**Background**

We run robotics and science lessons in schools and build our own teaching equipment. We need a life-size humanoid robot that stands beside the teacher, talks, looks at pupils, points, gestures and shows feeling in its face. Between schools it travels in our transport frame, which lifts and secures it from above on two snap hooks of 6 mm stock.

**Goals**

- 1.4 m tall, so that it meets ten-year-olds at eye level.
- 34 driven axes in all, shared over the body as the designer sees fit.
- It turns to the class and bends its knees in greeting. It need not walk or sit.
- Brows and mouth corners move by at least 8 mm.
- Each hand holds teaching aids of up to 0.3 kg at any arm position.
- One charge lasts a 40-minute lesson at full activity. Recharging takes no more than 8 hours.

**Constraints**

- No heavier than 40 kg.
- Child-like feet, no longer than 240 mm each.
- It stands free on a level, dry indoor floor, and should stay up when pushed at the chest or back with 50 N.
- One press of a stop button, or any loss of power, takes the force from every drive. The robot must remain standing.
- Gaps that close as a limb bends stay at least 25 mm wide for fingers (ISO 13854).
- 50 robots a year. This is a premium product: looks and reliability come before cost, but cost is still watched.
- The maker is a small robotics workshop. The volume does not pay for hardened moulds, and everything is assembled by hand.

**Design reasoning**

**What standing, bowing and pointing ask for**

I budget 35 kg: head and neck 2, torso with battery 10, pelvis 4, each leg 7 and each arm 2.5. The weight is then 343 N.

In a greeting the shins lean 16 degrees, which carries the knees 280 × sin 16° = 77 mm ahead of the ankles. Each knee holds at most 343 × 0.077 / 2 = 13 N m.

A level arm has about 2 kg beyond the shoulder, centred 0.22 m out, plus 0.3 kg at 0.51 m. That makes 4.3 + 1.5 = 5.8 N m. Two arms held forward move the body's mass centre by about 34 mm, which asks 343 × 0.034 / 2 = 5.8 N m of each ankle.

**Sharing out 34 axes**

The legs get 10, the waist 1, the arms 10, the hands 2, the neck 3 and the face 8.

Walking legs would need a roll axis in each ankle, taken from the face. They would also have to stand on one foot, with 21 kg at 0.12 m from that hip and the other leg's 7 kg at 0.24 m: (2.5 + 1.7) × 9.81 = 41 N m. Rigid legs would free ten axes but could not greet or sway. So the legs have three hip axes, a knee and an ankle pitch, and work with both feet down.

One motor for each finger and thumb would cost eight more axes. Instead one servo closes each hand.

**One drive for hips, knees and waist**

The bought 56 mm actuator gives 9 N m, too little for a 13 N m knee. I therefore build a module 78 mm across and 68 long. A 0.5 N m frameless motor and a 50 to 1 cycloidal set at 88% give 0.5 × 50 × 0.88 = 22 N m, and 55 at peak. A crossed roller bearing, 30 × 55 × 10 and rated 8 kN, carries the next link.

A power-off brake fits inside the rotor. Its 0.4 N m holds 0.4 × 50 / 0.88 = 23 N m at the joint. An encoder on the output tells the joint its angle at every start. The waist carries no weight about its upright axis and needs less, but sharing the module leaves nine alike in each robot.

**Ankles that stay slim**

The ankle is 44 mm wide, and a braked actuator 56 across and 46 long won't go in it. It sits in the calf and works the heel through a crank and a rod, with 40 mm levers at both ends, so the angles match. It gives 9 N m rated and 27 peak. At peak, at either end of travel, the rod carries 27 / (0.040 × cos 25°) = 745 N.

**Arms, hands and neck**

Shoulder pitch and roll, elbow and forearm roll use the 56 mm actuator: 9 N m rated, limited to 18. Arm twist uses a 46 mm one of 3 N m. With the elbow square and the hand loaded, twist and elbow each need about 2.2 N m, by the mass budget. The forearm's roll needs less.

The neck's three axes also use the 46 mm unit. Even a 2 kg head centred 0.11 m above the nod axis asks 2 × 9.81 × 0.11 × sin 25° = 0.9 N m.

The grip servo turns a drum with ten tendons. A spring in each lets one finger stop while the others go on closing. The servo yields at 1.2 N m, or 240 N at the drum's 5 mm radius. The gripping sides of fingers, thumb and palm are to be brushed with polyurethane rubber, 0.3 mm thick, which isn't in the model yet.

**A face that pulls its own skin**

Eight micro servos drive eye pan, eye tilt, lids, jaw, two brows and two mouth corners. The brow levers are 36 mm long and the mouth levers 42. Over 8 degrees each way they sweep 2 × 36 × sin 8° = 10 mm and 12 mm. A rated servo pushes with about 0.15 / 0.04 = 4 N.

Nine steel studs in the silicone skin stand in magnetic cups, so the skin comes off for service without tools.

**Frame and covers at 50 a year**

Two 6 mm steel plates, laser-cut, stand 82 mm apart with the 78 mm battery between them. A piece of aluminium channel forms the pelvis. Brackets are sawn from aluminium angle and spars milled from 6061-T6. The arms' brackets, elbow spars and wrist spars are 7075-T6. Joint parts are turned.

There are 39 different covers, and moulding them would take 39 moulds for 50 robots. They are sintered from PA12 and painted, mostly with walls of 2 to 3.5 mm and with their screw posts grown in. The face skin and neck boot are silicone, pressed in simple moulds.

Behind each knee the covers are cut back to leave 25 mm at the full 100 degrees. In front, the shin slides on a barrel round the knee's axis with a 1 mm gap, and its edges are ramps that lift a finger out.

**Power, stop and cables**

The battery is 24 V, 27 Ah. The controller limits the robot to 35 A, so even at that limit it runs 27 / 35 h = 46 minutes. Charging at 5 A takes 27 / 5 = 5.4 hours, plus the final taper.

The latching stop button on the back opens two switches in series, each through its own contact. Nine module brakes and two ankle brakes then shut.

One chain of power and data runs down each limb. The arms' 4 mm leads cross their joints in outside bows, because they need a bend radius of 14 mm. The arm twist lead is 180 mm long. By estimate it comes down to just over 14 mm beside the chest, so it belongs in the first flex test.

**Building and servicing it**

The nine modules are built and tested first. The waist module goes on the pelvis beam, and torso plates, battery and boards on the waist. The legs follow, built downward from the hip modules, then the arms outward with their tendons, then the neck and its boot. The face mechanism is set up on its deck before it goes on the neck.

Each limb's leads are plugged before its covers close. The hip covers and the shoulders' back covers go on with their drives, because a bracket then closes behind them. With the robot hung by its shoulder eyes, encoder zeros are stored and the brakes tried. The trunk's covers go on last. Most covers are halves on M3 screws, so most joints can be reached without taking the limb off.

**Verdict on the brief**

Height is met at 1,400 mm. Mass is met on the budget at 35 kg, still to be weighed. The 34 axes are met. Feet are met at 218 mm. Turning is met by 50 degrees each way at the waist and 60 at the neck, and the greeting by knees that need 13 N m of their rated 22. It looks with eyes that turn 30 degrees each way, points with the whole hand and talks through a 5 W loudspeaker, still to be tried in a class.

The 50 N push is missed. The tread ends 72 mm behind the ankle and 138 mm ahead of it. With the mass centre over the ankles, the robot tips backward at 343 × 0.072 / 1.07 = 23 N. Forward the feet would stand 44 N, but with power off the ankle brakes slip first, at 2 × 18 / 1.015 = 35 N. Standing 50 N backward needs 156 mm of heel, which a 240 mm foot can't give together with its toes. The robot cannot step to catch itself, so wherever pupils can reach it, it must be tethered to its shoulder eyes. To stand free with its arms held out, it needs a floor plate fixed under both soles, reaching over 156 + 34 = 190 mm before and behind the ankles, and ankle drives and brakes for over 50 × 1.015 / 2 + 5.8 = 31 N m each. Stopped in the greeting and pushed back, each knee needs 13 + 50 × 0.735 / 2 = 31 N m against its brake's 23, so it needs a stronger one. Whether the drives fit the calves, the brakes the modules, and all of it the 5 kg left, is still to be checked, and the buyer must say whether such a plate suits child-like feet.

The stop is met, since all 34 drives hang on the switched supply. Standing after it is met for a robot at rest: the knees need 13 N m of 23 and the ankles 5.8 of 18. A stop in mid-movement is to be tested. The arms and head sink, since they have no brakes.

The 0.3 kg load is met by the arm drives; the grip, an estimated 5 to 13 N on round handles, is to be tested. Bare nylon, with friction near 0.3, may hold only 2 × 5 × 0.3 = 3 N against the load's 2.9, hence the rubber on fingers and palm: with friction near 0.6 it holds 2 × 5 × 0.6 = 6 N. Face travel is met at the levers; how far the skin follows is to be tested. Charging is met, and so is lesson time until the battery has aged to 35 × 40 / 60 = 23 Ah, when it must be replaced. The 25 mm gap is met at the knees. Behind the hips it is missed, as the roll bracket swings 619 - 607 = 12 mm above the cover's edge and 619 - 612 = 7 mm above the rib inside it; elsewhere at the hips it is to be tested. It is missed at the ankles, where the shoe comes within about 14 mm of the shin's guard with the toes fully up. It is also missed at the arms: the fully bent forearm comes within about 2 mm of the cover above the elbow, its head passes the front of that cover at 44 - 32.5 = 11.5 mm on the way and the screws on it at about 10, and a hanging arm can come within 10 mm of the chest. Pupils must stay out of the arms' reach, and keep their hands off the feet, while the robot moves. To leave 25 mm, the hips' back covers with the ribs under them, shin guard, shoe and the chest's sides must be cut back, the forearm's head must clear the elbow by more, and stops must end the elbow's bend and the arm's inward swing sooner; the shapes and angles are still to be worked out. The transport hooks are met by eyes with a 12 mm opening, rated 50 kg each. Cost has not been worked out and, like an endurance test of drives, tendons and leads, is due before release.

Some weak spots stay open. The four M4 screws that hold each module grip about 66 N m by friction, little above its peak of 55; beyond that the sunk heads carry in shear, which is still to be worked out. The tendon drum fits closely on its servo. The face's micro servos would overheat if they stalled for good, so the face board, which has no cut-out for this yet, must switch off any that draws over 0.6 A, half its stall current, for a second. Only the bearings' own seals and narrow gaps keep dust out of the modules' gears and motors, and the driver boards are open to it at the plug bays, so the boards must be coated and a module run in dust.

The model that follows doesn't have the floor plate, stronger ankles and knee brakes, rubber on the hands and wider gaps yet, and its greeting still turns the feet outward, which it must give up once the plate holds them. It can't be released before all these are in.

design.py (build123d, millimetres) builds the pieces and their assembly, and ends with product, the parts list, where each made piece names the folder of its shop programs. Its other words: bodies: what moves as one, the first standing still; joins: how the copies of a body hold; joints: a tree, each at 0 in the pose drawn; flexible: thin and springy; loops: pins that close a linkage; couples: gears, screws, belts and cables; cables: drawn only; order: each copy with the way it comes from, and how far; show: about six seconds of the product at work; bends: pressed aside as the other moves; yearly: how many are made in a year; spec: the ratings, loads, sizes and flows of such a product; drives: what moves each axis; tools: tool points with their payload; balances: it walks, flies, swims or balances. Part 1 of 5:

FILE: design.py
"""Teaching humanoid, 1.4 m, with 34 driven axes. Left and right are the robot's own; limbs are drawn as left ones, with x outward."""
import math
from bisect import bisect
from contextlib import contextmanager
from functools import cache
from itertools import accumulate

from build123d import *


ARM_POSE = {"left": dict(pitch=0, roll=12, twist=0, elbow=13, forearm=6, curl=16), "right": dict(pitch=-1, roll=17, twist=41, elbow=109, forearm=57, curl=8)}
NECK_POSE = dict(yaw=-5, pitch=0, roll=3)

# Ranges, from upright with the arms hanging
RANGES = {"hip pitch": (-30, 90), "hip roll": (-10, 35), "hip yaw": (-45, 45), "knee": (0, 100), "ankle": (-25, 25), "waist": (-50, 50),
          "shoulder pitch": (-60, 205), "shoulder roll": (-10, 135), "arm twist": (-135, 135), "elbow": (-15, 135), "forearm roll": (-105, 105), "curl": (0, 80),
          "neck yaw": (-60, 60), "neck pitch": (-25, 25), "neck roll": (-20, 20),
          "eye pan": (-30, 30), "eye tilt": (-20, 20), "eyelids": (0, 50), "brow": (-8, 8), "mouth corner": (-8, 8), "jaw": (0, 20)}

# Skeleton
LEG_X, HIP_Z, HIP_ROLL_Z, HIP_YAW_Z, KNEE_Z, CALF_Z, ANKLE_Z = 120, 677, 650, 538, 335, 235, 55
HIP_FACE_X, ROLL_FACE_Y, KNEE_FACE_X, WAIST_Z = 69, 49, 7, 727  # output faces of the joint modules
SHOULDER_X, SHOULDER_Z, ARM_OUT, TWIST_DROP, UPPER_ARM, ROLL_DROP, FOREARM = 138, 1087, 6, 84, 192, 98, 245
NECK_Y, NECK_Z, NOD_Z, LEAN_Z, LEAN_FACE_Y, EYE_Z = 12, 1122, 1185, 1240, -16, 1285

# Screws: pitch, clearance hole, cap head, hexagon key
PITCH = {2: 0.4, 3: 0.5, 4: 0.7, 5: 0.8}
CLEAR = {2: 2.4, 3: 3.4, 4: 4.5, 5: 5.5}
CAP_HEAD = {2: 3.8, 3: 5.5, 4: 7, 5: 8.5}
KEY = {2: 1.5, 3: 2.5, 4: 3, 5: 4}
SUNK_HEAD = 2.24  # ISO 10642, in diameters
PILOT = {2.2: 1.7, 2.9: 2.3}  # holes for tapping screws
TIGHT, EASY, KNURL, GLUE_GAP = 0.02, 0.04, 0.08, 0.1  # press fit, slip fit, knurl or spline in plastic, and bonded seat, on the diameter
LEAD_IN, ROOT_R = 0.4, 3  # chamfer at the mouth of a seat; inside corner of the hip's angles

# Joint module of hips, knees and waist: output face at z = 0, body below
MODULE_D, MODULE_L, MODULE_PCD, MODULE_RATIO = 78, 68, 67, 50
HUB_PCD, HUB_PILOT, HUB_T, DOWEL_D, CARRIER_PCD = 36, 20, 7, 4, 12
RING_T, RING_BORE, RING_GAP = 8, 48, 1
HOUSING_FACE = -9.15  # 0.15 short of the link's ring, which so clamps a bearing that is up to 0.12 under its width
ROLLER_BORE, ROLLER_OD, ROLLER_B, ROLLER_PITCH, ROLLER_Z = 30, 55, 10, 42.1, -17
GEAR_D, GEAR_Z, GEAR_L, DRIVE_PIN_D, DRIVE_PIN_PCD, INPUT_BORE, INPUT_FLAT = 58, -19, 14, 5, 19, 8, 3
LOCK_R, LOCK_L, DOG_D, DOG_L = 38.8, 12, 3.5, 2.5  # the dog points of two set screws are the keys along which the reducer's ring slides in
STATOR_D, STATOR_BORE, STACK_Z, STACK_L, WINDING_L, ROTOR_D, ROTOR_BORE = 60, 43, -48.5, 10, 4.5, 41.8, 33
ROTOR_END, TAIL_BEARING_Z, HOUSING_END, SHIELD_BACK, BOARD_Z, BOARD_D, BOARD_T = -35, -55.5, -55.5, -56.5, -59, 75, 1.6
BRAKE_D, BRAKE_Z, ARMATURE_T, BRAKE_GAP, BRAKE_PCD, BRAKE_SEAT = 32, (-50.5, -38.5), 3, 0.15, 26, 12  # the brake lies inside the rotor
# A wave washer holds the shaft against its tail bearing with 25 N, the way that the brake pulls. The shim behind the armature is picked from 0.2 to 0.7
# in steps of 0.05, by a feeler in the brake's gap, with the shaft pushed home in its own end shield and before the rotor ring is bonded on.
WAVE_BORE, WAVE_OD, WAVE_T, WAVE_HIGH, BRAKE_SHIM = 8.2, 14, 0.15, 0.6, (12.06, 18, 0.5)  # the washer is 1.08 high when free; the shim is DIN 988
WASHER_Z, SHIM_Z = GEAR_Z - GEAR_L - WAVE_HIGH, BRAKE_Z[1] + BRAKE_SHIM[2]  # the shaft's shoulders for both
SPINDLE_D, SPINDLE_L, SPINDLE_BORE, SHAFT_END, POLE_RING = 3, 50, 3.6, -57.3, (9, 16, 1.5)  # the spindle brings the output's angle back to the board
ENCODER_D, ENCODER_T, HOLDER_D, HOLDER_L = 4, 1, 6, 4  # the output's magnet: 60 mT at its own chip, 5 mT beside the pole ring's 130 at the rotor's
HOLDER_ROOM = (6.6, 4.8)  # diameter and depth, in the shaft's end
MOTOR_LEADS, BRAKE_LEAD_X, BRAKE_PADS_X = [(24, y) for y in (9, 0, -9)], -13, -7
BUS_MOUTH_X, BUS_SOCKET_Y, PLUG_BAY_W, PLUG_BAY_Z = -25, 8, 33, -60  # sockets for the bus in and out, and the open bay of the cap in which their plugs lie
# Turned outlines as (radius, z, chamfer)
HOUSING = [(27.5, HOUSING_FACE, 0.5), (39, HOUSING_FACE, 1.8), (39, HOUSING_END, 0.5), (30.025, HOUSING_END, 0.5), (30.025, -38.5), (29, -38.5, 0.3), (29, GEAR_Z), (24, GEAR_Z), (24, ROLLER_Z), (27.5, ROLLER_Z)]
HUB = [(0, 2), (9.98, 2, 0.5), (9.98, 0), (23, 0, 0.5), (23, -6.5), (21, -6.5), (21, -HUB_T), (15, -HUB_T), (15, -16.9, 0.5), (0, -16.9)]
SHAFT = [(SPINDLE_BORE / 2, -25), (3.99, -25, 0.5), (3.99, WASHER_Z), (18, WASHER_Z, 0.3), (18, ROTOR_END), (16.48, ROTOR_END), (16.48, SHIM_Z, 0.3), (BRAKE_SEAT / 2, SHIM_Z), (BRAKE_SEAT / 2, BRAKE_Z[0], 0.3), (5.005, BRAKE_Z[0]),
         (5.005, -55.3), (4.48, -55.8), (4.48, SHAFT_END, 0.3), (HOLDER_ROOM[0] / 2, SHAFT_END), (HOLDER_ROOM[0] / 2, SHAFT_END + HOLDER_ROOM[1]), (SPINDLE_BORE / 2, SHAFT_END + HOLDER_ROOM[1])]
HOLDER = [((ENCODER_D + GLUE_GAP) / 2, 0), (HOLDER_D / 2, 0, 0.3), (HOLDER_D / 2, HOLDER_L), ((SPINDLE_D + GLUE_GAP) / 2, HOLDER_L), ((SPINDLE_D + GLUE_GAP) / 2, ENCODER_T), ((ENCODER_D + GLUE_GAP) / 2, ENCODER_T)]
SHIELD = [(9.5, BRAKE_Z[0], 0.3), (17, BRAKE_Z[0], 0.3), (17, -54), (30, -54, 0.4), (30, HOUSING_END), (37.5, HOUSING_END, 0.3), (37.5, BOARD_Z, 0.3), (29, BOARD_Z, 0.3), (29, SHIELD_BACK), (8.5, SHIELD_BACK),
          (8.5, TAIL_BEARING_Z), (9.5, TAIL_BEARING_Z)]
CAP = [(0, -66.5), (30, -66.5), (30, -60.6, 0.3), (37.7, -60.6), (37.7, -55.8, 0.3), (39, -55.8, 0.3), (39, -MODULE_L, 1.2), (0, -MODULE_L)]

# Bought actuators by diameter: output face at z = 0, case below
ACTUATOR_L, ACTUATOR_NOSE, ACTUATOR_PILOT, SOCKET_W, SOCKET_H, SOCKET_DEEP = 40, 6, 10, 10, 6, 6
ACTUATORS = {56: dict(nose=40, flange=35, screw=4, pcd=25, start=45, front=49, back=38, socket=-36), 46: dict(nose=31, flange=30, screw=3, pcd=24, start=0, front=40, back=36, socket=-26)}
BRACKET_T = 5
PLUG_HEAD, PLUG_RELIEF = (9, 6), (11, 16)  # the shoulder roll's angled plug: its head's length and height; y and z to which the cover is cut away for it
CABLE_BOOT_BORE, CABLE_BOOT_L, BELL_R = 9.2, 8, 18  # the upper arm's boot faces the chest; its bore opens in a bell, in which the leads begin their bend
ANKLE_BRAKE = (38, 6)  # diameter and length of the brake on the ankle actuator's back

# Micro servo: underside of its ears at z = 0
SERVO_X, SERVO_W, SERVO_Z, SERVO_EARS, SERVO_EAR_T, SERVO_HOLES = (-16.7, 6.1), 12.2, (-15.9, 6.8), (-21.4, 10.8), 2, (-19.2, 8.6)
SPLINE_D, SPLINE_ROOT, SPLINE_TOP, HORN_Z, CRANK_R = 4.8, 4.3, 13.8, (11.3, 15.3), 15
LINK_T, LINK_GAP, PIVOT_D, PIVOT_L, PIVOT_PILOT = 2.5, 0.3, 3, 3, 1.6

# Grip servo, of the standard low-profile size: underside of its ears at z = 0
GRIP_X, GRIP_W, GRIP_H, GRIP_EARS, GRIP_EAR_T = (-10, 30.4), 20, (-18, 8), (-17, 37.4), 2.5
GRIP_HOLES = [(x, y) for x in (-14.55, 34.95) for y in (-5, 5)]
GRIP_SHAFT_D, GRIP_FLATS, GRIP_SHAFT_Z = 7, 5, (9.5, 12.5)

# Nylon P-clips that take the pull off the plugs: band, and from screw to cable
CLIP_W, CLIP_T, CLIP_BEND, CLIP_LEGS, CLIP_HOLE, CLIP_ARM = 10, 1.2, 1, 2.6, 4.4, {3: 9.5, 5: 10.5}

# Pelvis and legs
BEAM_X, BEAM_Y, BEAM_H, BEAM_T = 60, 50, 50, 10  # channel 100 x 50 x 10
BEAM_SCREWS = [(y, z) for y in (-45, 45) for z in (685, 721)]
THIGH_WEB, SHIN_PLATE, SHIN_TONGUE = (-8, 6), (7, 15), 8
ANKLE_CRANK, ANKLE_PIN, ANKLE_BUSH, BUSH_FLANGE, FORK_X, HEEL_X = 40, 8, 10, 1, 18.5, 10.4
ROD_T, ROD_BUSH, CRANK_X, ROD_SEAT = 5, 7, (16, 28), 4
THIGH_BRACKET_W, THIGH_RIB_W, THIGH_RIB_T, THIGH_RIB_Z = 62, 44, 4, 612
TREAD_T, SOLE_T, WELT_TOP, TOE_DIMPLE = 3, 8, 12, [(-4, -116, 3), (4, -116, 3)]
SOLE = [(-11, -111, 22), (11, -111, 22), (7, 52, 15), (-7, 52, 15)]
FORK_SCREWS, SHOE_SCREWS = [(0, -18), (0, 14), (0, 40)], [(0, -85), (0, 60)]
THIGH_POSTS = [(y, z) for y in (-14, 14) for z in (420, 505)]
SHIN_POSTS = [(y, z) for y in (-9, 9) for z in (170, 275)]
HIP_COVER_POSTS, HIP_COVER_TIES, HIP_COVER_SPLIT = (565, 592), [(-36.5, 612), (36.5, 612)], 4
HIP_PANEL, HIP_LAP_AT, HIP_LAP = [(8, 652, 8), (15, 672, 8)], (44.6, -2, 636), (2.4, 6, 4)  # a screw at the side holds the front cover to a lug of the back one: from, to, half width
GUARD_SCREWS, GUARD_Y = (88, 120), -14
KNEE_SEAM_Z, SHIN_END_Z, THIGH_LINES = 347, 134, (526, 553)
# The thigh ends in a barrel round the knee's axis, on which the shin's tongue slides: the seam opens no way in, and its two edges are ramps that lift a finger out.
BARREL_R, BARREL_END_R, BARREL_CROWN, BARREL_BORE, KNEE_GAP = 44.4, 42.3, 24, MODULE_D + 1.6, 1  # radius at the middle and at the sides, half width between them
KNEE_DISC_R, SHIN_STEP_Z = 43.5, 289  # the shin spar's head fills its slot in the barrel
TONGUE_X, TONGUE_R, TONGUE_SLANT, TONGUE_FRONT = 9, 10, 25, -50
THIGH_RAMP, SHIN_RAMP = (-42, 45), (-45, -55)  # y at which each begins, and its flare
FINGER_GAP = 25  # ISO 13854: left between the covers behind the fully bent knee

# Torso
TORSO_Y, TORSO_T, CROSS_T, SHELF_Z, SHOULDER_PLATE_X = 41, 6, 8, 856, (50, 58)
BATTERY, COMPUTER = (120, 78, 180), (104, 28, 80)
BATTERY_PLUGS = {"Battery plug": ((-14, 986), (16, 8.2)), "Charge plug": ((8, 1010), (10.2, 5.2))}  # place on the battery's right side, and section of XT60 and XT30
POWER_BOARD, POWER_Z, POWER_POST = (124, 76), 996, 8
POWER_SOCKETS = {"battery": (-POWER_BOARD[0] / 2, 0), "left leg": (54, -18), "right leg": (-54, -18), "left arm": (54, 18), "right arm": (-54, 18), "waist": (-36, -28), "neck": (-20, 31), "face": (20, 31),
                 "computer": (54, 0), "signals": (32, -7), "stop button": (41, 9), "main switch": (-26, 21)}  # from the board's middle
WAIST_SCREWS = [(x, WAIST_Z + 5) for x in (-17, -7, 7, 17)]
SHELF_SCREWS = [(x, SHELF_Z - 4) for x in (-32, 32)]
SHOULDER_SCREWS = [(x, z) for x in (-54, 54) for z in (1064, 1104)]
BOARD_SCREWS = [(x, POWER_Z + z) for x in (-46, 46) for z in (-32, 32)]
NECK_SCREWS, BOOT_SCREWS, BATTERY_SCREWS = [(x, y) for x in (-54, 54) for y in (-22, 22)], [(-41, 0), (41, 0)], [(x, y) for x in (-36, 36) for y in (-18, 18)]
CHEST_POSTS, CHEST_TIES = [(-31, 1098), (31, 1098)], [(-88, 975), (88, 975)]
BELLY_POSTS, BELLY_TIES = [(-18, 872), (18, 872)], [(-74, 925), (74, 925), (0, 815)]
PELVIS_POSTS, PELVIS_TIES = [(-16, 712), (16, 712)], [(-80, 790), (80, 790)]
SPEAKER_Z, SPEAKER_HOLES, SPEAKER_CUT, FAN_HOLES, FAN_CUT = 1066, 42, 48, 32, 38
LENS_Z, LENS_Y, LENS_D = 1071, -80, 14
PANEL_Y, STOP_AT, CHARGE_AT, SWITCH_AT, PANEL_HOLE, STOP_WALL = 86, (40, 1064), (-40, 1076), (-40, 1050), 16.2, 5  # service panel

# Arms
FOREARM_PLATE, YOKE_POSTS, YOKE_ROOM = 14, [(-26, 7), (0, 14)], 38
ELBOW_FACE_X, ELBOW_WEB, ELBOW_CHEEK, ELBOW_HUB, ARM_WEB, ARM_PLATE_X = -3, (-9, -4, -3), (20, 26), 35, 3, 23
ELBOW_HUB_L = ELBOW_CHEEK[0] - ELBOW_FACE_X
ELBOW_SPACER = [(0, 2.5), (5, 2.5), (5, 0, LEAD_IN), (ELBOW_HUB / 2, 0, 0.5), (ELBOW_HUB / 2, ELBOW_HUB_L, 0.5), (4.98, ELBOW_HUB_L), (4.98, ELBOW_HUB_L + 2, 0.5), (0, ELBOW_HUB_L + 2)]
ARM_POST_Y, ELBOW_POSTS, FOREARM_POSTS, WRIST_SCREWS, GRIP_Z = 7, (84, 52), (-183, -205), (-228, -238), -127
BOOT_Z, FOREARM_PANEL, WRIST_DISC, FOREARM_LINES = -58, (-16, 16, -148, -120, 4), (28, -181), (-158, -218)
FOREARM_GROOVE = (20, (-146, -119))  # one on each side of the panel: x, and its ends
DRUM_R, THUMB_DRUM_R, TENDON_R, TENDON_D, DRUM_D, DRUM_TOP = 5, 3, 5, 0.6, 16, 19.5
DRUM_GROOVES = [(DRUM_R - TENDON_D / 2, 13.5, 16.5), (THUMB_DRUM_R - TENDON_D / 2, 17.5, 18.5)]  # root radius, from, to: the fingers' and the thumb's
DRUM = [(CLEAR[3] / 2, GRIP_SHAFT_Z[0]), (DRUM_D / 2, GRIP_SHAFT_Z[0], 0.3), (DRUM_D / 2, DRUM_TOP, 0.3), (CLEAR[3] / 2, DRUM_TOP)]
GRIP_RATIO = TENDON_R / DRUM_R  # degrees of the drum for one degree in each finger joint

# Hand: origin at the wrist, palm toward -x, thumb toward -y
KNUCKLES = {"index": (-27, 0, 0), "middle": (-9, 4, 4), "ring": (9, 10, 12), "little": (27, 18, 20)}  # y, and each joint's lead in degrees
DIGITS = ("thumb", *KNUCKLES)
FINGER_W, FINGER_R, FORK_DEEP, FORK_PLAY, FINGER_PIN, CHANNEL = 16, 7, 9.5, 0.5, 3, 11
ROOT_W, TONGUE_W = 6.5, 8.5  # tongues of the first link and of the tip
# Each first link is turned by a closing and an opening tendon from the drum. Two cords cross inside it, from fixed pulleys in the knuckle's ears to
# equal ones on the tip, and turn the tip by the same angle. Every cord stays wrapped on its pulley over the whole range, and ends under a screw of its own link.
GROOVE_W, KNUCKLE_LANE, TIP_LANE, KNOT_D, KNOT_AT = 1, 5, 2.6, 2, (3.6, 3.2)
# A spring of 8.3 N/mm lies in each tendon, and keeps it taut with 8 N. A digit that is held stretches its spring while the others go on:
# at the drum's end 67 N in a finger's tendon and 43 N in the thumb's, 81 N if it is forced through its whole range; a knot bears 200 N.
SPRING_WIRE, SPRING_D, SPRING_COILS, SPRING_FREE, SPRING_L = 1.1, 6.4, 12, 21, 22
SPRING_BACK, THUMB_SPRING_BACK, THUMB_WELL = 12, 8, (7, 42)  # from the knuckle's eye or pin to the spring, with the digit straight; bore and depth of the thumb's two wells
WRIST_ROWS, WRIST_PITCH, KNUCKLE_ROW, EYE_D, EYE_WEB = (-12, -5.5), 4.5, 4.5, 2, 3  # eyes that keep the tendons apart
FINGER_LINK, THUMB_LINK, PALM_L, CUFF_L, CUFF_D, PALM_NECK_D = 42, 30, 56, 24, 43, 36
THUMB_AT, THUMB_WAY, THUMB_BACK = (-32, -49, -49), (-0.25, -0.82, -0.52), (-0.1, -0.5, 0.85)  # at full curl its pad meets the side of the index
KNUCKLE_Z, KNUCKLE_SCREWS, FINGER_RANGE = -78, (-18, 18), (0, 100)
KNUCKLE_PIN_L = 70  # one pin for the four fingers: it slides through the inner ears, and its knurl enters only the ear that it stays in

# Head: origin between the ears at eye height
EYE_X, EYE_Y, EYE_R, IRIS_D, LID_R = 32.5, -60, 13, 11.5, (13.4, 14.5)
DECK_Z, DECK_X, DECK_Y, HEAD_PLATE_T = (-21, -15), 58, (-14, 74), 8
WALL_X, CRANK_FACE_X, PAN_BACK, LID_LEAN = (24.3, 28.8), 15.5, 10, 25
LID_SERVO_Y, TILT_SERVO_Y = -4, 30
BROW_SERVO, LIP_SERVO, JAW_SERVO = (-36, 32), (-32, -36), (-32, -54)
BROW_ANCHOR, LIP_ANCHOR, CHIN_ANCHOR = (28, -71, 24), (27, -65, -62), (0, -72, -86)  # where a lever's magnet meets its stud in the skin
SKIN_MAGNETS, MAGNET_D, MAGNET_T = [(x * s, y, z) for x, y, z in ((26, -62, 58), (44, -60, -30)) for s in (-1, 1)], 6, 2.5
# Each steel stud is buttoned behind a lip of the skin and bonded there. It stands in a cup, whose wall takes the sideways force; the magnet on the cup's floor keeps it in with 7 N.
CUP_BORE, CUP_WALL, CUP_DEEP = 6.1, 1.3, 3
STUD_D, STUD_L, STUD_FLANGE, STUD_FLANGE_T, SKIN_BOSS_D, SKIN_LIP = 5.8, 5.8, 8.4, 1, 12, 1.5
STUD = [(0, 0), (STUD_D / 2, 0, 0.3), (STUD_D / 2, STUD_L - STUD_FLANGE_T), (STUD_FLANGE / 2, STUD_L - STUD_FLANGE_T, 0.3), (STUD_FLANGE / 2, STUD_L), (0, STUD_L)]
DECK_SCREWS, FRAME_SCREWS = [(-7, -8), (7, -8)], [(x, y) for x in (-6, 6) for y in (10, 48)]
FACE_POSTS, FACE_POST_L = [(-52, 22), (52, 22), (-32, 64), (32, 64)], 55  # under the board hang plugs 8 and 18 high, and their leads turn below them
SKULL_SCREW_Y, CRANIUM_SCREW_Y, CRANIUM_SCREW_X, FRAME_TOP = -8, 36, 16, 42
MOUTH_Z, MOUTH_W, EYE_OPENING, TEETH_Y, TEETH_H = -65.5, 52, (26, 13), -55, 7
FACE_BOARD, GROMMETS, GROMMET_D = [(58, 4), (58, 40), (37, 69)], [(-40, 4), (40, 4)], 16
SEAM = [(-72, 125), (-6, 26), (24, 14), (24, -57), (0, -63), (-20, -80), (-48, -110)]  # edge of the face, as (y, z)

# Covers, as rows of (z, half width or (x0, x1), front y, back y, fullness)
WALL, SKIN_T, POST_D, POST_FLOOR = 2.5, 2.4, 9.5, 2
TORSO_WALL, RELIEF = 3.5, 0.8  # relief: depth of seams and panels, height of ribs
HIP_COVER = [(530, 42.5, -55, 57, 4), (600, (-47, 44), -53, 57, 4), (645, (-49, 45), -48, 57, 4), (670, (-45, 42), -42, 56, 4), (686, 34, -35, 54, 4), (695, 20, -27, 50, 4), (698, 9, -18, 46, 4)]
THIGH_COVER = [(280, 34, -48, 48, 4), (340, 34, -48, 48, 4), (410, 34.5, -49, 48, 4), (480, 37.5, -52, 52, 4), (545, 42, -55, 57, 4)]
SHIN_COVER = [(126, 22, -28, 50, 4), (142, 25, -30, 52, 4), (180, 31, -35, 55, 4), (250, 35.5, -43, 57, 4), (300, 34.5, -47, 51, 4), (354, 34, -48, 48, 4)]
SHOE = [(-76, 19, -17, 35, 3), (-66, 25, -23, 41, 3), (-45, 28, -28, 46, 3.2), (0, 30, -33, 51, 3.2), (35, 33, -32, 50, 2.8), (70, 37, -21, 39, 2.8), (108, 38, -13, 31, 3), (128, 35, -9, 27, 3), (140, 27, -4, 22, 3)]  # along -y
PELVIS = [(627, 50, -34, 34, 4), (636, 66, -49, 52, 4), (660, 78, -61, 67, 4), (700, 82, -68, 72, 4), (740, 92, -70, 72, 3.4), (782, 112, -69, 70, 2.6), (830, 106, -60, 62, 2.6)]
PELVIS_EDGE = [(21, 620), (28, 650), (41, 690), (60, 733), (67, 743), (84, 761), (110, 782), (92, 824), (64, 814), (46, 781), (26, 764)]
PELVIS_ROOM = [(90, 610), (90, 733), (56, 733), (64, 745), (82, 764), (106, 783), (90, 820), (66, 811), (48, 778), (27, 761)]
TRIM = [(25.7, 640), (32, 640), (49, 690), (67.5, 722), (60, 733), (41, 690), (28, 650)]
BOWL_LIP = [(22, 778, 20), (50, 778), (50, 795)]
BOWL = [(0, 750), (60.5, 750), (60.5, 800), (68, 822), (72, 830), (0, 830)]
BELLY = [(748, 56.5, -56.5, 56.5, 2), (798, 56.5, -56.5, 56.5, 2), (820, 62, -58, 58, 2.2), (850, 75, -60, 60, 2.8), (895, 89, -62, 60, 3.2), (915, 91, -63, 60, 3.2), (958, 91, -63, 60, 3.2)]
BELLY_Z, BELLY_PANEL = (756, 950), [(22, 768), (42, 786), (52, 830), (54, 955)]
CHEST = [(900, 99, -71, 68, 4), (938, 102, -78, 72, 4), (982, 108, -87, 77, 4), (1002, 110, -92, 78, 4), (1012, 110, -92, 78, 4), (1062, 104, -82, 78, 4), (1102, 97, -68, 75, 4), (1120, 90, -57, 71, 4), (1129, 81, -47, 66, 4), (1133, 68, -36, 58, 4)]
CHEST_END_Z, ARCH_X, ARCH_Z, CHEST_SPLIT = 908, 63, 945, 6
COLLAR, COLLAR_HOLES, COLLAR_Z = [(36, 1086.5, -20), (64, 1106.5, 3), (46, 1130, 2)], (-52.5, -17.5, 17.5, 52.5), 1110
COLLAR_SEAM_W, COLLAR_SEAM_X, COLLAR_SEAM_TOP = 1.5, 36, 1122  # a seam runs round each wing of the collar
NECK_OPENING, NECK_RIM = (52.5, 50), [(1126, NECK_Y - 3, 62.5, 58), (1133, NECK_Y - 0.5, 56, 53), (1136, NECK_Y, 54, 51.5)]  # the rim's rows: z, centre y and half axes
MIC_BAR, MIC_Y, MIC_SCREWS = (112, 9), -53, (-35, 35)  # a microphone behind each hole of the collar
HOIST_X, HOIST_RING, HOIST_HOLE = 76, 8, 22  # an eye on each shoulder, for the hoist and the safety tether; its opening is round, so that it may seat facing any way
SOUND_SLOTS = [(24, -62, 124), (24, 118, 124), (17, 15, 50), (17, 115, 50), (17, 235, 70)]  # radius, start and sweep
NECK_BOOT = [(-6, 52, -49, 49, 2), (14, 50, -48, 48, 2), (45, 45, -45, 47.5, 2), (80, 43, -43, 47, 2.15), (112, 42, -42, 46.5, 2.25)]
BOOT_T, BEAD, BEAD_Z = 2, 0.6, (7, 9)
THROAT_PITCH, THROAT_RIB_W, THROAT_Z = 6.5, 2.5, (17, 38)  # three ribs on the throat
YOKE_COVER = [(-56, 31.5, -31.5, 31.5, 2), (-34, 31.5, -31.5, 31.5, 2), (-18, (-32, 34), -32, 32, 2.8), (0, (-32, 35), -31, 31, 3.2), (18, (-26, 34), -25, 25, 3.4), (27, (-16, 32), -15, 15, 3.4), (30, (0, 29), -6, 6, 3)]  # along x
SHOULDER_COVER = [(-90, (-23.5, 35.5), -29.5, 29.5, 2), (-62, (-23.5, 35.5), -30, 29.5, 2.2), (-40, (-23.5, 35.5), -32, 29.5, 2.8), (-22, (-28, 35.5), -33, 31, 3.4), (0, (-34, 35), -33, 32, 4), (16, (-30, 31), -32, 32, 4), (27, (-20, 21), -30, 31, 4), (33, (-8, 9), -25, 28, 4)]
ELBOW_COVER = [(-32, (-24, 17), -7, 7, 5), (-27, (-26, 19), -18, 18, 5), (-16, (-27, 19), -28, 28, 6), (0, (-27, 19), -32.5, 32.5, 6), (16, (-27, 19), -28.5, 30, 6), (30, (-26, 19), -19, 26, 5), (44, (-25, 19), -16, 24, 4), (58, (-26, 22), -16, 25, 3),
               (72, (-28.5, 28), -25, 28, 2.4), (88, 29.5, -29.5, 29.5, 2), (114, 29.5, -29.5, 29.5, 2)]
FOREARM_COVER = [(-226, 22, -22, 22, 2.2), (-202, 22, -22, 22, 2.6), (-192, 25, -23, 23, 2.6), (-180, 26, -23, 23, 2.6), (-168, 24, -23, 23, 2.8), (-158, 24, -24, 24, 3), (-146, 28, -30, 30, 4), (-116, 28, -29, 29, 4), (-104, 27.5, -27.5, 27.5, 2.4), (-92, 27, -27, 27, 2.2)]
PALM = [(-62, 12.5, -38, 38, 4), (-44, (-16, 14), -37, 37, 3.6), (-24, (-20, 16), -31, 31, 3), (-8, 19, -22, 22, 2.2), (6, 19, -19, 19, 2)]
KNUCKLE_BLOCK = [(-92, 7, -36, 36, 6), (-76, 8, -37, 37, 6), (-66, 10.5, -38, 38, 5), (-PALM_L, 12.5, -38, 38, 4)]
FINGER_TIP = [(-42, (-9, -5), -3, 3, 2), (-39, (-11, -1.5), -6, 6, 2.3), (-30, (-9.5, 2.5), -7, 7, 2.6), (-20, (-7.5, 6), -7.6, 7.6, 3), (-9, 7, -8, 8, 3.6)]
THUMB_TIP = [(-30, (-4, 1), -3, 3, 2), (-27, (-7, 4), -7, 7, 2.3), (-19, (-8, 7), -9.5, 9.5, 2.6), (-9, 7, -8, 8, 3.6)]
HEAD = [(-103, 9, -66, -44, 2), (-99, 21, -74, -18, 2.1), (-87, 37, -79, 22, 2.2), (-71, 51, -83, 56, 2.3), (-52, 62, -84, 74, 2.4), (-30, 70, -83, 87, 2.5), (2, 75, -82, 97, 2.6), (18, 76, -84, 100, 2.6), (38, 76, -83, 100, 2.5),
        (67, 71, -73, 92, 2.3), (85, 61, -60, 79, 2.2), (100, 45, -42, 62, 2.1), (111, 25, -18, 38, 2), (115, 7, 2, 18, 2)]
NOSE = [(-55, 0, 10), (-50, 4, 10), (-45, 15, 9.5), (-39, 19, 9.5), (-30, 15.5, 8.5), (-15, 8, 7.5), (0, 2, 7), (12, 0, 7)]  # z, height, half width
FEATURES = [(6.5, 12, -44, 5, 5.5), (-6, 27, 1, 16, 12), (2.5, 30, 17, 19, 5), (3.5, 40, -28, 17, 16), (3.2, 6, -61.5, 14, 3.6), (3.2, 5, -70.5, 13, 4), (-1, 0, -79, 16, 4), (2, 0, -91, 17, 8)]  # height, x, z and spreads: nostrils, sockets, brows, cheeks, lips, chin
EAR = [(-30, 2, -6, 0, 2), (-26, (-6, 3), -10, 5, 2.4), (-12, (-9, 3.5), -13, 10, 2.6), (6, (-8, 4), -14, 15, 2.6), (20, (-4, 4), -12, 15, 2.6), (27, 3, -6, 11, 2.4), (30, 1.5, 0, 6, 2)]
EAR_AT, EAR_TURN = (75, 5, -22), (0, 16, -28)
CROWN_DIMPLE = [(-2, -44, 3), (2, -44, 3)]  # just behind the top of the face

X, Y, Z = Vector(1, 0, 0), Vector(0, 1, 0), Vector(0, 0, 1)
CUT, KEEP, FAR = Mode.SUBTRACT, Mode.INTERSECT, 2000
FRONT, BACK = -1, 1
FLIP = Rot(180, 0, 0)


# ---------------------------------------------------------------- features
def frame(at, z=Z, x=None):
    """A place whose z points along z."""
    return Location(Plane(at, x_dir=x or (Y if abs(Vector(z).X) > 0.9 else X), z_dir=z))


def turned_by(angle, axis, at=(0, 0, 0)):
    return Pos(*at) * Location((0, 0, 0), tuple(axis), angle) * Pos(*(-Vector(at)))


def bolt_circle(place, pcd, count=4, start=45):
    return [place * Rot(0, 0, start + 360 * k / count) * Pos(pcd / 2, 0, 0) for k in range(count)]


def outline(*corners):
    """A face inside a taut band that runs anticlockwise round circles (u, v, radius); a negative radius is an inside corner, none a sharp one."""
    circles = [(Vector(c[0], c[1]), c[2] if len(c) > 2 else 0) for c in corners]
    runs = []
    for (a, ra), (b, rb) in zip(circles, circles[1:] + circles[:1]):
        angle = math.atan2((b - a).Y, (b - a).X) - math.acos((ra - rb) / (b - a).length)
        out = Vector(math.cos(angle), math.sin(angle))
        runs.append((a + out * ra, b + out * rb, angle))
    edges = []
    for (centre, r), before, after in zip(circles, runs[-1:] + runs, runs):
        if (before[1] - after[0]).length > 1e-6:
            way = math.copysign(1, r)
            middle = before[2] + way * (way * (after[2] - before[2]) % math.tau) / 2
            edges.append(Edge.make_three_point_arc(before[1], centre + Vector(math.cos(middle), math.sin(middle)) * r, after[0]))
        edges.append(Edge.make_line(after[0], after[1]))
    return Face(Wire(edges))


def both_sides(half):
    """The corners of a symmetric outline, from those at positive u, listed upward."""
    return [*half, *[(-c[0], *c[1:]) for c in half[::-1] if c[0]]]


def rounded(u0, u1, v0, v1, r):
    return outline((u0 + r, v0 + r, r), (u1 - r, v0 + r, r), (u1 - r, v1 - r, r), (u0 + r, v1 - r, r))


def root_fillet(u, v, du, dv):
    """What fills the inside corner at (u, v), whose open side lies toward du and dv."""
    centre = Pos(u + du * ROOT_R, v + dv * ROOT_R)
    return outline((u, v), (u + du * ROOT_R, v), (u, v + dv * ROOT_R)).cut(centre * Face(Wire.make_circle(ROOT_R))).face()


def prism(axis, low, high, face):
    """The face, drawn in (y, z), (x, z) or (x, y), extruded along the axis."""
    plane, way = {"x": (Plane.YZ.offset(low), X), "y": (Plane.XZ.offset(-low), Y), "z": (Plane.XY.offset(low), Z)}[axis]
    return Solid.extrude(plane * face, way * (high - low))


def pad(axis, low, high, face, mode=Mode.ADD):
    add(prism(axis, low, high, face), mode=mode)


def cuboid(xs, ys, zs):
    (x0, x1), (y0, y1), (z0, z1) = (sorted(v) if isinstance(v, tuple) else (-v, v) for v in (xs, ys, zs))
    return Solid.make_box(x1 - x0, y1 - y0, z1 - z0, Plane((x0, y0, z0)))


def block(xs, ys, zs, mode=Mode.ADD):
    """A box between pairs of coordinates; one number stands for plus and minus."""
    add(cuboid(xs, ys, zs), mode=mode)


def cylinder(place, d, low, high):
    return place * Solid.make_cylinder(d / 2, high - low, Plane.XY.offset(low))


def boss(d, low, high, places=(Location(),), mode=Mode.ADD):
    add([cylinder(p, d, low, high) for p in places], mode=mode)


def drilled(places, d, depth):
    boss(d, -depth, 0, places, CUT)


def tapped(places, m, depth):
    """Blind threads, drilled three pitches deeper."""
    drilled(places, m, depth)
    drilled(places, m - PITCH[m], depth + 3 * PITCH[m])


def countersunk(places, m, depth):
    r = math.ceil(SUNK_HEAD * m * 10) / 20
    drilled(places, CLEAR[m], depth)
    add([p * Solid.make_cone(m / 2, r, r - m / 2, Plane.XY.offset(m / 2 - r)) for p in places], mode=CUT)


def lead_in(mouth, d):
    add(mouth * Solid.make_cone(d / 2 - LEAD_IN, d / 2 + LEAD_IN, 2 * LEAD_IN, Plane.XY.offset(-2 * LEAD_IN)), mode=CUT)


def chamfered(corners):
    """The points of a turned outline, with its chamfers."""
    points = []
    for before, here, after in zip(corners[-1:] + corners, corners, corners[1:] + corners[:1]):
        for other in (before, after) if len(here) > 2 else (None,):
            share = here[2] / math.dist(here[:2], other[:2]) if other else 0
            points.append(tuple(here[i] + share * ((other or here)[i] - here[i]) for i in (0, 1)))
    return points


def lathe(corners, place=Location(), mode=Mode.ADD):
    add(place * Solid.revolve(Plane.XZ * outline(*chamfered(corners)), 360, Axis.Z), mode=mode)


def hexagon(flats):
    return outline(*[(flats / math.sqrt(3) * math.cos(k * math.pi / 3), flats / math.sqrt(3) * math.sin(k * math.pi / 3)) for k in range(6)])


def other_hand(piece):
    with BuildPart() as part:
        add(piece.mirror(Plane.XZ))
    return part.part


# Faces that bolt to a drive. Each takes the drive's place; screw places have z out of the work.
# A seat that opens to the inside of an angle is only tumbled: there the chamfer of the pilot or bearing leads in.
def ring_screws(drive):
    return bolt_circle(drive * Pos(0, 0, -RING_GAP), MODULE_PCD)


def hub_screws(drive, t):
    return bolt_circle(drive * Pos(0, 0, t), HUB_PCD)


def cap_screws(drive, z=-MODULE_L):
    return bolt_circle(drive * Pos(0, 0, z) * FLIP, MODULE_PCD, 3, 0)


def carrier_screws(drive, z=-HUB_T):
    return bolt_circle(drive * Pos(0, 0, z), CARRIER_PCD, 3, 60)


def brake_screws(drive, z=SHIELD_BACK):
    return bolt_circle(drive * Pos(0, 0, z) * FLIP, BRAKE_PCD, 2, 90)


def lock_screws(drive):
    return [drive * frame(way * LOCK_R + Z * (GEAR_Z - GEAR_L / 2), way) for way in (X, Y)]


def output_screws(drive, size, t=BRACKET_T):
    return bolt_circle(drive * Pos(0, 0, t), ACTUATORS[size]["pcd"], start=ACTUATORS[size]["start"])


def nose_screws(drive, size, t=BRACKET_T):
    return bolt_circle(drive * Pos(0, 0, t - ACTUATOR_NOSE), ACTUATORS[size]["front"])


def back_screws(drive, size, t=BRACKET_T):
    return bolt_circle(drive * Pos(0, 0, -ACTUATOR_L - t) * FLIP, ACTUATORS[size]["back"])


def ring_seat(drive, inside=False):
    """Centres on the crossed roller bearing and clamps its outer ring."""
    boss(RING_BORE, -RING_GAP - RING_T, 0, [drive], CUT)
    boss(ROLLER_OD + EASY, -RING_GAP - RING_T, ROLLER_Z + ROLLER_B, [drive], CUT)
    countersunk(ring_screws(drive), 4, RING_T)
    if not inside:
        lead_in(drive * Pos(0, 0, -RING_GAP - RING_T) * FLIP, ROLLER_OD + EASY)


def hub_seat(drive, t, sunk=True, pilot=None, inside=False):
    boss(HUB_PILOT, 0, pilot or t, [drive], CUT)
    boss(DOWEL_D + EASY, 0, t, bolt_circle(drive, HUB_PCD, 2, 0), CUT)
    countersunk(hub_screws(drive, t), 5, t) if sunk else drilled(hub_screws(drive, t), CLEAR[5], t)
    if not inside:
        lead_in(drive * FLIP, HUB_PILOT)


def output_seat(drive, size, t=BRACKET_T, sunk=True, pilot=None, inside=False):
    m, screws = ACTUATORS[size]["screw"], output_screws(drive, size, t)
    boss(ACTUATOR_PILOT, 0, pilot or t, [drive], CUT)
    countersunk(screws, m, t) if sunk else drilled(screws, CLEAR[m], t)
    if not inside:
        lead_in(drive * FLIP, ACTUATOR_PILOT)


def nose_seat(drive, size):
    boss(ACTUATORS[size]["nose"], -ACTUATOR_NOSE, 0, [drive], CUT)
    countersunk(nose_screws(drive, size), 3, BRACKET_T)
    lead_in(drive * Pos(0, 0, -ACTUATOR_NOSE) * FLIP, ACTUATORS[size]["nose"])


def back_seat(drive, size, t=BRACKET_T, sunk=True, pilot=None, inside=False):
    screws = back_screws(drive, size, t)
    boss(ACTUATOR_PILOT, -ACTUATOR_L - (pilot or t), -ACTUATOR_L, [drive], CUT)
    countersunk(screws, 3, t) if sunk else drilled(screws, CLEAR[3], t)
    if not inside:
        lead_in(drive * Pos(0, 0, -ACTUATOR_L), ACTUATOR_PILOT)


# ---------------------------------------------------------------- sculpted bodies
def eased(keys, rows, at):
    """The row at a key, on curves that pass through the rows and never overshoot them."""
    k = min(max(bisect(keys, at) - 1, 0), len(keys) - 2)
    h = keys[k + 1] - keys[k]
    t = min(max((at - keys[k]) / h, 0), 1)

    def slope(j, i):
        p, q = ((rows[n + 1][i] - rows[n][i]) / (keys[n + 1] - keys[n]) for n in (max(j - 1, 0), min(j, len(keys) - 2)))
        return 2 * p * q / (p + q) if p * q > 0 else 0

    return [(1 + 2 * t) * (1 - t) ** 2 * a + t * (1 - t) ** 2 * h * slope(k, i) + t * t * (3 - 2 * t) * b + t * t * (t - 1) * h * slope(k + 1, i) for i, (a, b) in enumerate(zip(rows[k], rows[k + 1]))]


def sections(rows, inset, step):
    """Evenly spaced rows (z, x0, x1, y0, y1, fullness), set in from the surface by inset."""
    rows = [(z, *(x if isinstance(x, tuple) else (-x, x)), y0, y1, n) for z, x, y0, y1, n in rows]
    run = [0, *accumulate(math.hypot(b[0] - a[0], max(abs(b[i] - a[i]) for i in range(1, 5))) for a, b in zip(rows, rows[1:]))]
    count, out = max(round(run[-1] / step), 10), []
    for k in range(count + 1):
        a, row, b = (eased(run, rows, run[-1] * k / count + d) for d in (-4, 0, 4))
        flare = [(-1) ** i * (b[i] - a[i]) / (b[0] - a[0]) for i in range(1, 5)]
        rise = inset * math.sin(math.atan(sum(flare) / 4))
        out.append((row[0] + rise, *(row[i] + (-1) ** i * (s * rise - inset * math.hypot(1, s)) for i, s in enumerate(flare, 1)), row[5]))
    low, high = rows[0][0] + inset, rows[-1][0] - inset
    inner = [r for r in out[1:-1] if low + 0.5 < r[0] < high - 0.5]
    return [(low, *out[out.index(inner[0]) - 1][1:]), *inner, (high, *out[out.index(inner[-1]) + 1][1:])]


def sculpt(rows, inset=0.0, step=9, points=24, crowd=0.0, relief=None):
    """A smooth solid along z through the rows. crowd draws the points toward the front, where relief moves them."""
    wires = []
    for z, x0, x1, y0, y1, n in sections(rows, inset, step):
        ring = []
        for k in range(points):
            t = math.tau * k / points + crowd * math.sin(math.tau * k / points)
            u, v = -math.sin(t), math.cos(t)
            r = (abs(u) ** n + abs(v) ** n) ** (-1 / n)
            x, y = (x0 + x1 + (x1 - x0) * r * u) / 2, (y0 + y1 + (y1 - y0) * r * v) / 2
            ring.append(Vector(x, y + (relief(x, y, z) - y) * min(-3 * v, 1) if relief and v < 0 else y, z))
        wires.append(Wire([Edge.make_spline(ring, periodic=True, parameters=list(range(points + 1)))]))
    return Solid.make_loft(wires)


def tie_places(ties, split):
    return [frame((x, split, z), Y) for x, z in ties]


def hollow(room, posts=(), ties=()):
    """Takes the room out of the body, leaving screw posts that stand on the frame, and ties from half to half."""
    columns = [cylinder(p, POST_D, 0, 150) for p in posts] + [cylinder(p, POST_D, -150, 150) for p in ties]
    add(room.cut(*columns) if columns else room, mode=CUT)
    if columns:
        add([cylinder(p, CLEAR[3], 0, 3).fuse(cylinder(p, 6.4, POST_FLOOR, 150)) for p in (*posts, *ties)], mode=CUT)
    if ties:
        drilled(ties, PILOT[2.9], 10)


def half_of(shell, side, split=0):
    with BuildPart() as part:
        add(shell)
        block(FAR, (split, side * FAR), FAR, KEEP)
    return part.part


def on_floor(posts):
    return [p * Pos(0, 0, POST_FLOOR) for p in posts]


# ---------------------------------------------------------------- places of drives and screws, each in its link's coordinates
HIP_PITCH = frame((HIP_FACE_X - LEG_X, 0, HIP_Z), X, -Z)
HIP_ROLL = frame((0, ROLL_FACE_Y, HIP_ROLL_Z), Y, -Z)
HIP_YAW = frame((0, 0, HIP_YAW_Z), -Z, Y)
KNEE = frame((KNEE_FACE_X, 0, KNEE_Z), X, -Y)
CALF = frame((CRANK_X[0], 0, CALF_Z), X, Y)
WAIST = frame((0, 0, WAIST_Z), -Z, X)
SHOULDER_PITCH = frame((-ACTUATOR_L, 0, 0), X, -Z)
SHOULDER_ROLL = frame((0, -ACTUATOR_L / 2, 0), -Y, X)
ARM_TWIST = frame((ARM_OUT, 0, -TWIST_DROP), -Z, -X)
ELBOW = frame((ELBOW_FACE_X, 0, 0), X, Y)
FOREARM_ROLL = frame((0, 0, -ROLL_DROP), -Z, Y)
GRIP_SERVO = frame((-ARM_WEB, 0, GRIP_Z), -X, -Z)
NECK_YAW = frame((0, 0, NECK_Z), Z, -X)
NECK_PITCH = frame((ACTUATOR_L / 2, 0, NOD_Z), X, -Z)
NECK_ROLL = frame((0, LEAN_FACE_Y, LEAN_Z), -Y, -X)
THUMB = Location(Plane(THUMB_AT, x_dir=Vector(THUMB_WAY).cross(Vector(THUMB_BACK)).cross(Vector(THUMB_WAY)), z_dir=-Vector(THUMB_WAY)))

HIP_COVER_SEATS = [frame((0, ROLL_FACE_Y - RING_GAP + THIGH_RIB_T, z), Y) for z in HIP_COVER_POSTS]
HIP_LAP_SEAT = frame(HIP_LAP_AT, X)
THIGH_SEATS = [frame((THIGH_WEB[1], y, z), X) for y, z in THIGH_POSTS]
SHIN_SEATS = [frame((SHIN_PLATE[1], y, z), X) for y, z in SHIN_POSTS]
GUARD_SEATS = [frame((0, GUARD_Y, z), -Y) for z in GUARD_SCREWS]
BUSH_SEATS = [frame((s * SHIN_TONGUE, 0, ANKLE_Z), X * s) for s in (-1, 1)]
PELVIS_SEATS = [frame((x, BEAM_Y, z), Y) for x, z in PELVIS_POSTS]
BELLY_SEATS = [frame((x, TORSO_Y + TORSO_T, z), Y) for x, z in BELLY_POSTS]
CHEST_SEATS = {s: [frame((x, s * (TORSO_Y + TORSO_T), z), Y * s) for x, z in CHEST_POSTS] for s in (FRONT, BACK)}
YOKE_SEATS = [frame((x, ACTUATOR_L / 2 + BRACKET_T, s * z), Y) for x, z in YOKE_POSTS for s in (-1, 1)]
MIC_SEATS = [frame((x, MIC_Y, COLLAR_Z), Y) for x in MIC_SCREWS]
HOIST_SEATS = [Pos(s * HOIST_X, CHEST_SPLIT, NECK_Z - 1) for s in (-1, 1)]
SHOULDER_SEATS = {s: [frame((ARM_OUT + s * ARM_PLATE_X, y, ACTUATOR_L - TWIST_DROP + BRACKET_T / 2), X * s) for y in (-ARM_POST_Y, ARM_POST_Y)] for s in (-1, 1)}
ELBOW_SEATS = [frame((ELBOW_WEB[2], y, z), X) for y in (-ARM_POST_Y, ARM_POST_Y) for z in ELBOW_POSTS]
FOREARM_SEATS = [frame((ARM_WEB, y, z), X) for y in (-ARM_POST_Y, ARM_POST_Y) for z in FOREARM_POSTS]
CUFF_SEATS = [frame((CUFF_D / 2 - 2, 0, FOREARM + z), X) for z in WRIST_SCREWS]
KNUCKLE_SEATS = [frame((11, y, 5 - PALM_L), X) for y in KNUCKLE_SCREWS]
TENDON_SEAT, LINK_SEAT = frame((3.5, 0, -18), X), frame((5, 0, -16.5), X)
SKULL_SEATS = [frame((s * DECK_X, SKULL_SCREW_Y, sum(DECK_Z) / 2), X * s) for s in (-1, 1)]
CRANIUM_SEATS = [*[frame((s * DECK_X, CRANIUM_SCREW_Y, sum(DECK_Z) / 2), X * s) for s in (-1, 1)], *[frame((s * CRANIUM_SCREW_X, DECK_Y[1], sum(DECK_Z) / 2), Y) for s in (-1, 1)]]

BEAM_CLIP, THIGH_CLIP, WRIST_CLIP = frame((27, BEAM_Y, 696), Y, X), frame((THIGH_WEB[0], 0, 402), -X, Y), frame((-ARM_WEB, 0, -192), -X, Y)

PAN_SERVO = frame((0, PAN_BACK, HORN_Z[1] - 7), -Z, -Y)  # on the eye cradle
LID_SERVO = frame((CRANK_FACE_X + HORN_Z[1], LID_SERVO_Y, 0), -X, -Y)
TILT_SERVO = frame((-CRANK_FACE_X - HORN_Z[1], TILT_SERVO_Y, 0), X, -Y)
LID_PIN = (CRANK_R * math.sin(math.radians(LID_LEAN)), CRANK_R * math.cos(math.radians(LID_LEAN)))


def side_servo(at, side=1):
    return frame((side * WALL_X[1], *at), X * side, -Y)


def ear_screws(servo, from_below=False):
    return [servo * (Pos(x, 0, 0) * FLIP if from_below else Pos(x, 0, SERVO_EAR_T)) for x in SERVO_HOLES]


# ---------------------------------------------------------------- covers of the legs
@cache
def hip_shell():
    with BuildPart() as part:
        add(sculpt(HIP_COVER))
        for recess in (cuboid(FAR, FAR, (THIGH_LINES[1], THIGH_LINES[1] + 1.5)), prism("y", -70, -20, outline(*both_sides(HIP_PANEL)))):
            add(recess.cut(sculpt(HIP_COVER, RELIEF)), mode=CUT)
        webs = [cuboid((x, 2 * x), (-60, 39), (z - 3, z + 2)) for x, z in HIP_COVER_TIES]
        hollow(sculpt(HIP_COVER, WALL).cut(*webs), HIP_COVER_SEATS, tie_places(HIP_COVER_TIES, HIP_COVER_SPLIT))
        block(FAR, FAR, (0, HIP_YAW_Z + 0.5), CUT)
        block(FAR, (ROLL_FACE_Y - 9.5, FAR), (607, FAR), CUT)  # the hip bracket swings here
        pad("y", -33, 70, outline((-70, 618), (-36.5, 618), (-36.5, 670), (-10, 708), (-70, 708)), CUT)
    return part.part


def knee_wedge():
    """The room behind the knee that bending takes."""
    half = math.radians(RANGES["knee"][1] / 2 + 1)
    apex = -FINGER_GAP / 2 / math.sin(half)
    rise = (100 - apex) * math.tan(half)
    return prism("x", -60, 60, outline((apex, KNEE_Z), (100, KNEE_Z - rise), (100, KNEE_Z + rise)))


def knee_barrel(grow=0):
    r, w = BARREL_END_R + grow, BARREL_CROWN
    ends = Wire.make_polygon([(w, r), (2 * w, r), (2 * w, 0), (-2 * w, 0), (-2 * w, r), (-w, r)], close=False)
    profile = Face(Wire([*ends.edges(), Edge.make_three_point_arc((-w, r), (0, BARREL_R + grow), (w, r))]))
    return Pos(0, 0, KNEE_Z) * Solid.revolve(Plane.XZ * profile, 360, Axis.X)


def below_knee_seam(ramp, grow=0):
    (start, flare), top = ramp, KNEE_SEAM_Z - TONGUE_R
    foot = TONGUE_X + top * math.tan(math.radians(TONGUE_SLANT))
    stations = [(100, TONGUE_R + grow), (start, TONGUE_R + grow), (TONGUE_FRONT, TONGUE_R + grow + (start - TONGUE_FRONT) * math.tan(math.radians(flare)))]
    return Solid.make_loft([(Plane.XZ.offset(-y) * outline(*both_sides([(foot, 0, r), (TONGUE_X, top, r)]))).outer_wire() for y, r in stations], ruled=True)


@cache
def thigh_shell():
    knee_end = prism("x", -60, 60, outline((-60, 0), (60, 0), (60, KNEE_SEAM_Z), (-36, KNEE_SEAM_Z), (-60, KNEE_SEAM_Z + 24)))
    sleeve = cylinder(KNEE, BARREL_BORE + 4.4, -MODULE_L, THIGH_WEB[0] - KNEE_FACE_X - KNEE_GAP)  # carries the barrel's inner part
    knee_end = knee_end.fuse(sleeve).cut(cylinder(KNEE, BARREL_BORE, -MODULE_L, MODULE_L))
    with BuildPart() as part:
        add(sculpt(THIGH_COVER, step=20))
        add(cuboid(FAR, FAR, (THIGH_LINES[0], THIGH_LINES[0] + 1.5)).cut(sculpt(THIGH_COVER, RELIEF, step=20)), mode=CUT)
        hollow(sculpt(THIGH_COVER, WALL, step=20).cut(knee_end), THIGH_SEATS)
        block(FAR, FAR, (HIP_YAW_Z - 0.5, FAR), CUT)
        add(below_knee_seam(THIGH_RAMP).fuse(knee_wedge()).cut(knee_barrel()), mode=CUT)
        boss(BARREL_BORE, -MODULE_L, 0, [KNEE], CUT)
        boss(2 * (KNEE_DISC_R + KNEE_GAP), -KNEE_GAP, RING_T + KNEE_GAP, [KNEE], CUT)
    return part.part


@cache
def shin_shell():
    with BuildPart() as part:
        add(sculpt(SHIN_COVER, step=14))
        hollow(sculpt(SHIN_COVER, WALL, step=14).cut(cuboid(60, 100, (KNEE_Z, FAR))), SHIN_SEATS)
        pad("y", -70, 70, outline(*both_sides([(8, SHIN_END_Z + 12, 12), (50, SHIN_END_Z + 30), (50, KNEE_SEAM_Z)])), KEEP)
        add(below_knee_seam(SHIN_RAMP, -KNEE_GAP), mode=KEEP)
        add(knee_wedge(), mode=CUT)
        add(knee_barrel(KNEE_GAP), mode=CUT)
    return part.part


def make_hip_cover(side):
    (near, far, half), split = HIP_LAP, HIP_COVER_SPLIT - HIP_LAP_AT[1]
    with BuildPart() as part:
        add(half_of(hip_shell(), side, HIP_COVER_SPLIT))
        if side == BACK:
            add([HIP_LAP_SEAT * cuboid((-half, split), half, (-far, -near)), HIP_LAP_SEAT * cuboid((split, split + 2 * half), half, (-far, -near / 2))])
        drilled([HIP_LAP_SEAT], PILOT[2.2] if side == BACK else CLEAR[2], far)
        boss(5, 0, 2, [HIP_LAP_SEAT], CUT)
    return part.part


def make_thigh_cover(side):
    return half_of(thigh_shell(), side)


def make_shin_cover(side):
    return half_of(shin_shell(), side)


def make_ankle_guard():
    with BuildPart() as part:
        pad("z", 76, SHIN_END_Z - 1.5, rounded(-22, 22, -22, 30, 9))
        hollow(prism("z", 70, SHIN_END_Z, rounded(WALL - 22, 22 - WALL, WALL - 22, 40, 9 - WALL)), GUARD_SEATS)
        block(FAR, (16, FAR), FAR, CUT)
    return part.part


def make_shoe():
    lying, top = Rot(90, 0, 0), TREAD_T + SOLE_T
    screws = [Pos(x, y, top) for x, y in SHOE_SCREWS]
    with BuildPart() as part:
        add(lying * sculpt(SHOE, step=6))
        add(lying * sculpt(SHOE, -RELIEF, step=6) & cuboid(60, 160, (0, WELT_TOP)))
        add(prism("z", WELT_TOP, 60, outline(*TOE_DIMPLE)).cut(lying * sculpt(SHOE, RELIEF, step=6)), mode=CUT)
        add((lying * sculpt(SHOE, WALL, step=6)).cut(*[cylinder(p, POST_D, 0, 60) for p in screws]), mode=CUT)
        block(FAR, FAR, (-FAR, TREAD_T + 0.3), CUT)
        pad("z", 24, 70, rounded(-FORK_X - 2.5, FORK_X + 2.5, -27, 53, 4), CUT)
        boss(PILOT[2.9], 0, 12, screws, CUT)
    return part.part


# ---------------------------------------------------------------- covers of the trunk
@cache
def pelvis_shell():
    with BuildPart() as part:
        add(sculpt(PELVIS))
        add(sculpt(PELVIS, -RELIEF) & prism("y", -100, -40, outline(*both_sides(BOWL_LIP))))
        pad("y", -100, 100, outline(*both_sides(PELVIS_EDGE)), KEEP)
        hollow(sculpt(PELVIS, TORSO_WALL) & prism("y", -100, 100, outline(*both_sides(PELVIS_ROOM))), PELVIS_SEATS, tie_places(PELVIS_TIES, 0))
        lathe(BOWL, Rot(0, 0, 45), CUT)
        block(69, 28, (785, FAR), CUT)
    return part.part


def make_pelvis_cover(side):
    return half_of(pelvis_shell(), side)


@cache
def make_hip_trim():
    with BuildPart() as part:
        add(sculpt(PELVIS, -1))
        pad("y", -100, 0, outline(*TRIM), KEEP)
        add(sculpt(PELVIS, TORSO_WALL), mode=CUT)
    return part.part


@cache
def belly_shell():
    with BuildPart() as part:
        add(sculpt(BELLY))
        add(sculpt(BELLY, -2) & prism("y", -100, -20, outline(*both_sides(BELLY_PANEL))))
        hollow(sculpt(BELLY, 3), BELLY_SEATS, tie_places(BELLY_TIES, 0))
        block(FAR, FAR, BELLY_Z, KEEP)
    return part.part


def sound_slots():
    with BuildSketch() as sketch:
        for r, start, sweep in SOUND_SLOTS:
            SlotArc(Edge.make_circle(r, Plane((0, LENS_Z, 0)), start, start + sweep), 2.2)
    return sketch.faces()


def sound_duct():
    """A horn from the loudspeaker's rim to the slots, with a hole for the camera's lead"""
    face = -TORSO_Y - TORSO_T - 2.3
    stations = [(face, SPEAKER_Z, 22.5), (face - 4, SPEAKER_Z, 22.5), (face - 16, LENS_Z, 26.5), (-100, LENS_Z, 26.5)]
    outer, inner = (Solid.make_loft([frame((0, y, z), -Y) * Wire.make_circle(r + wall) for y, z, r in stations], ruled=True) for wall in (2, 0))
    return outer.cut(inner, cylinder(frame((0, -58, SPEAKER_Z), -X), 5, 0, 40))
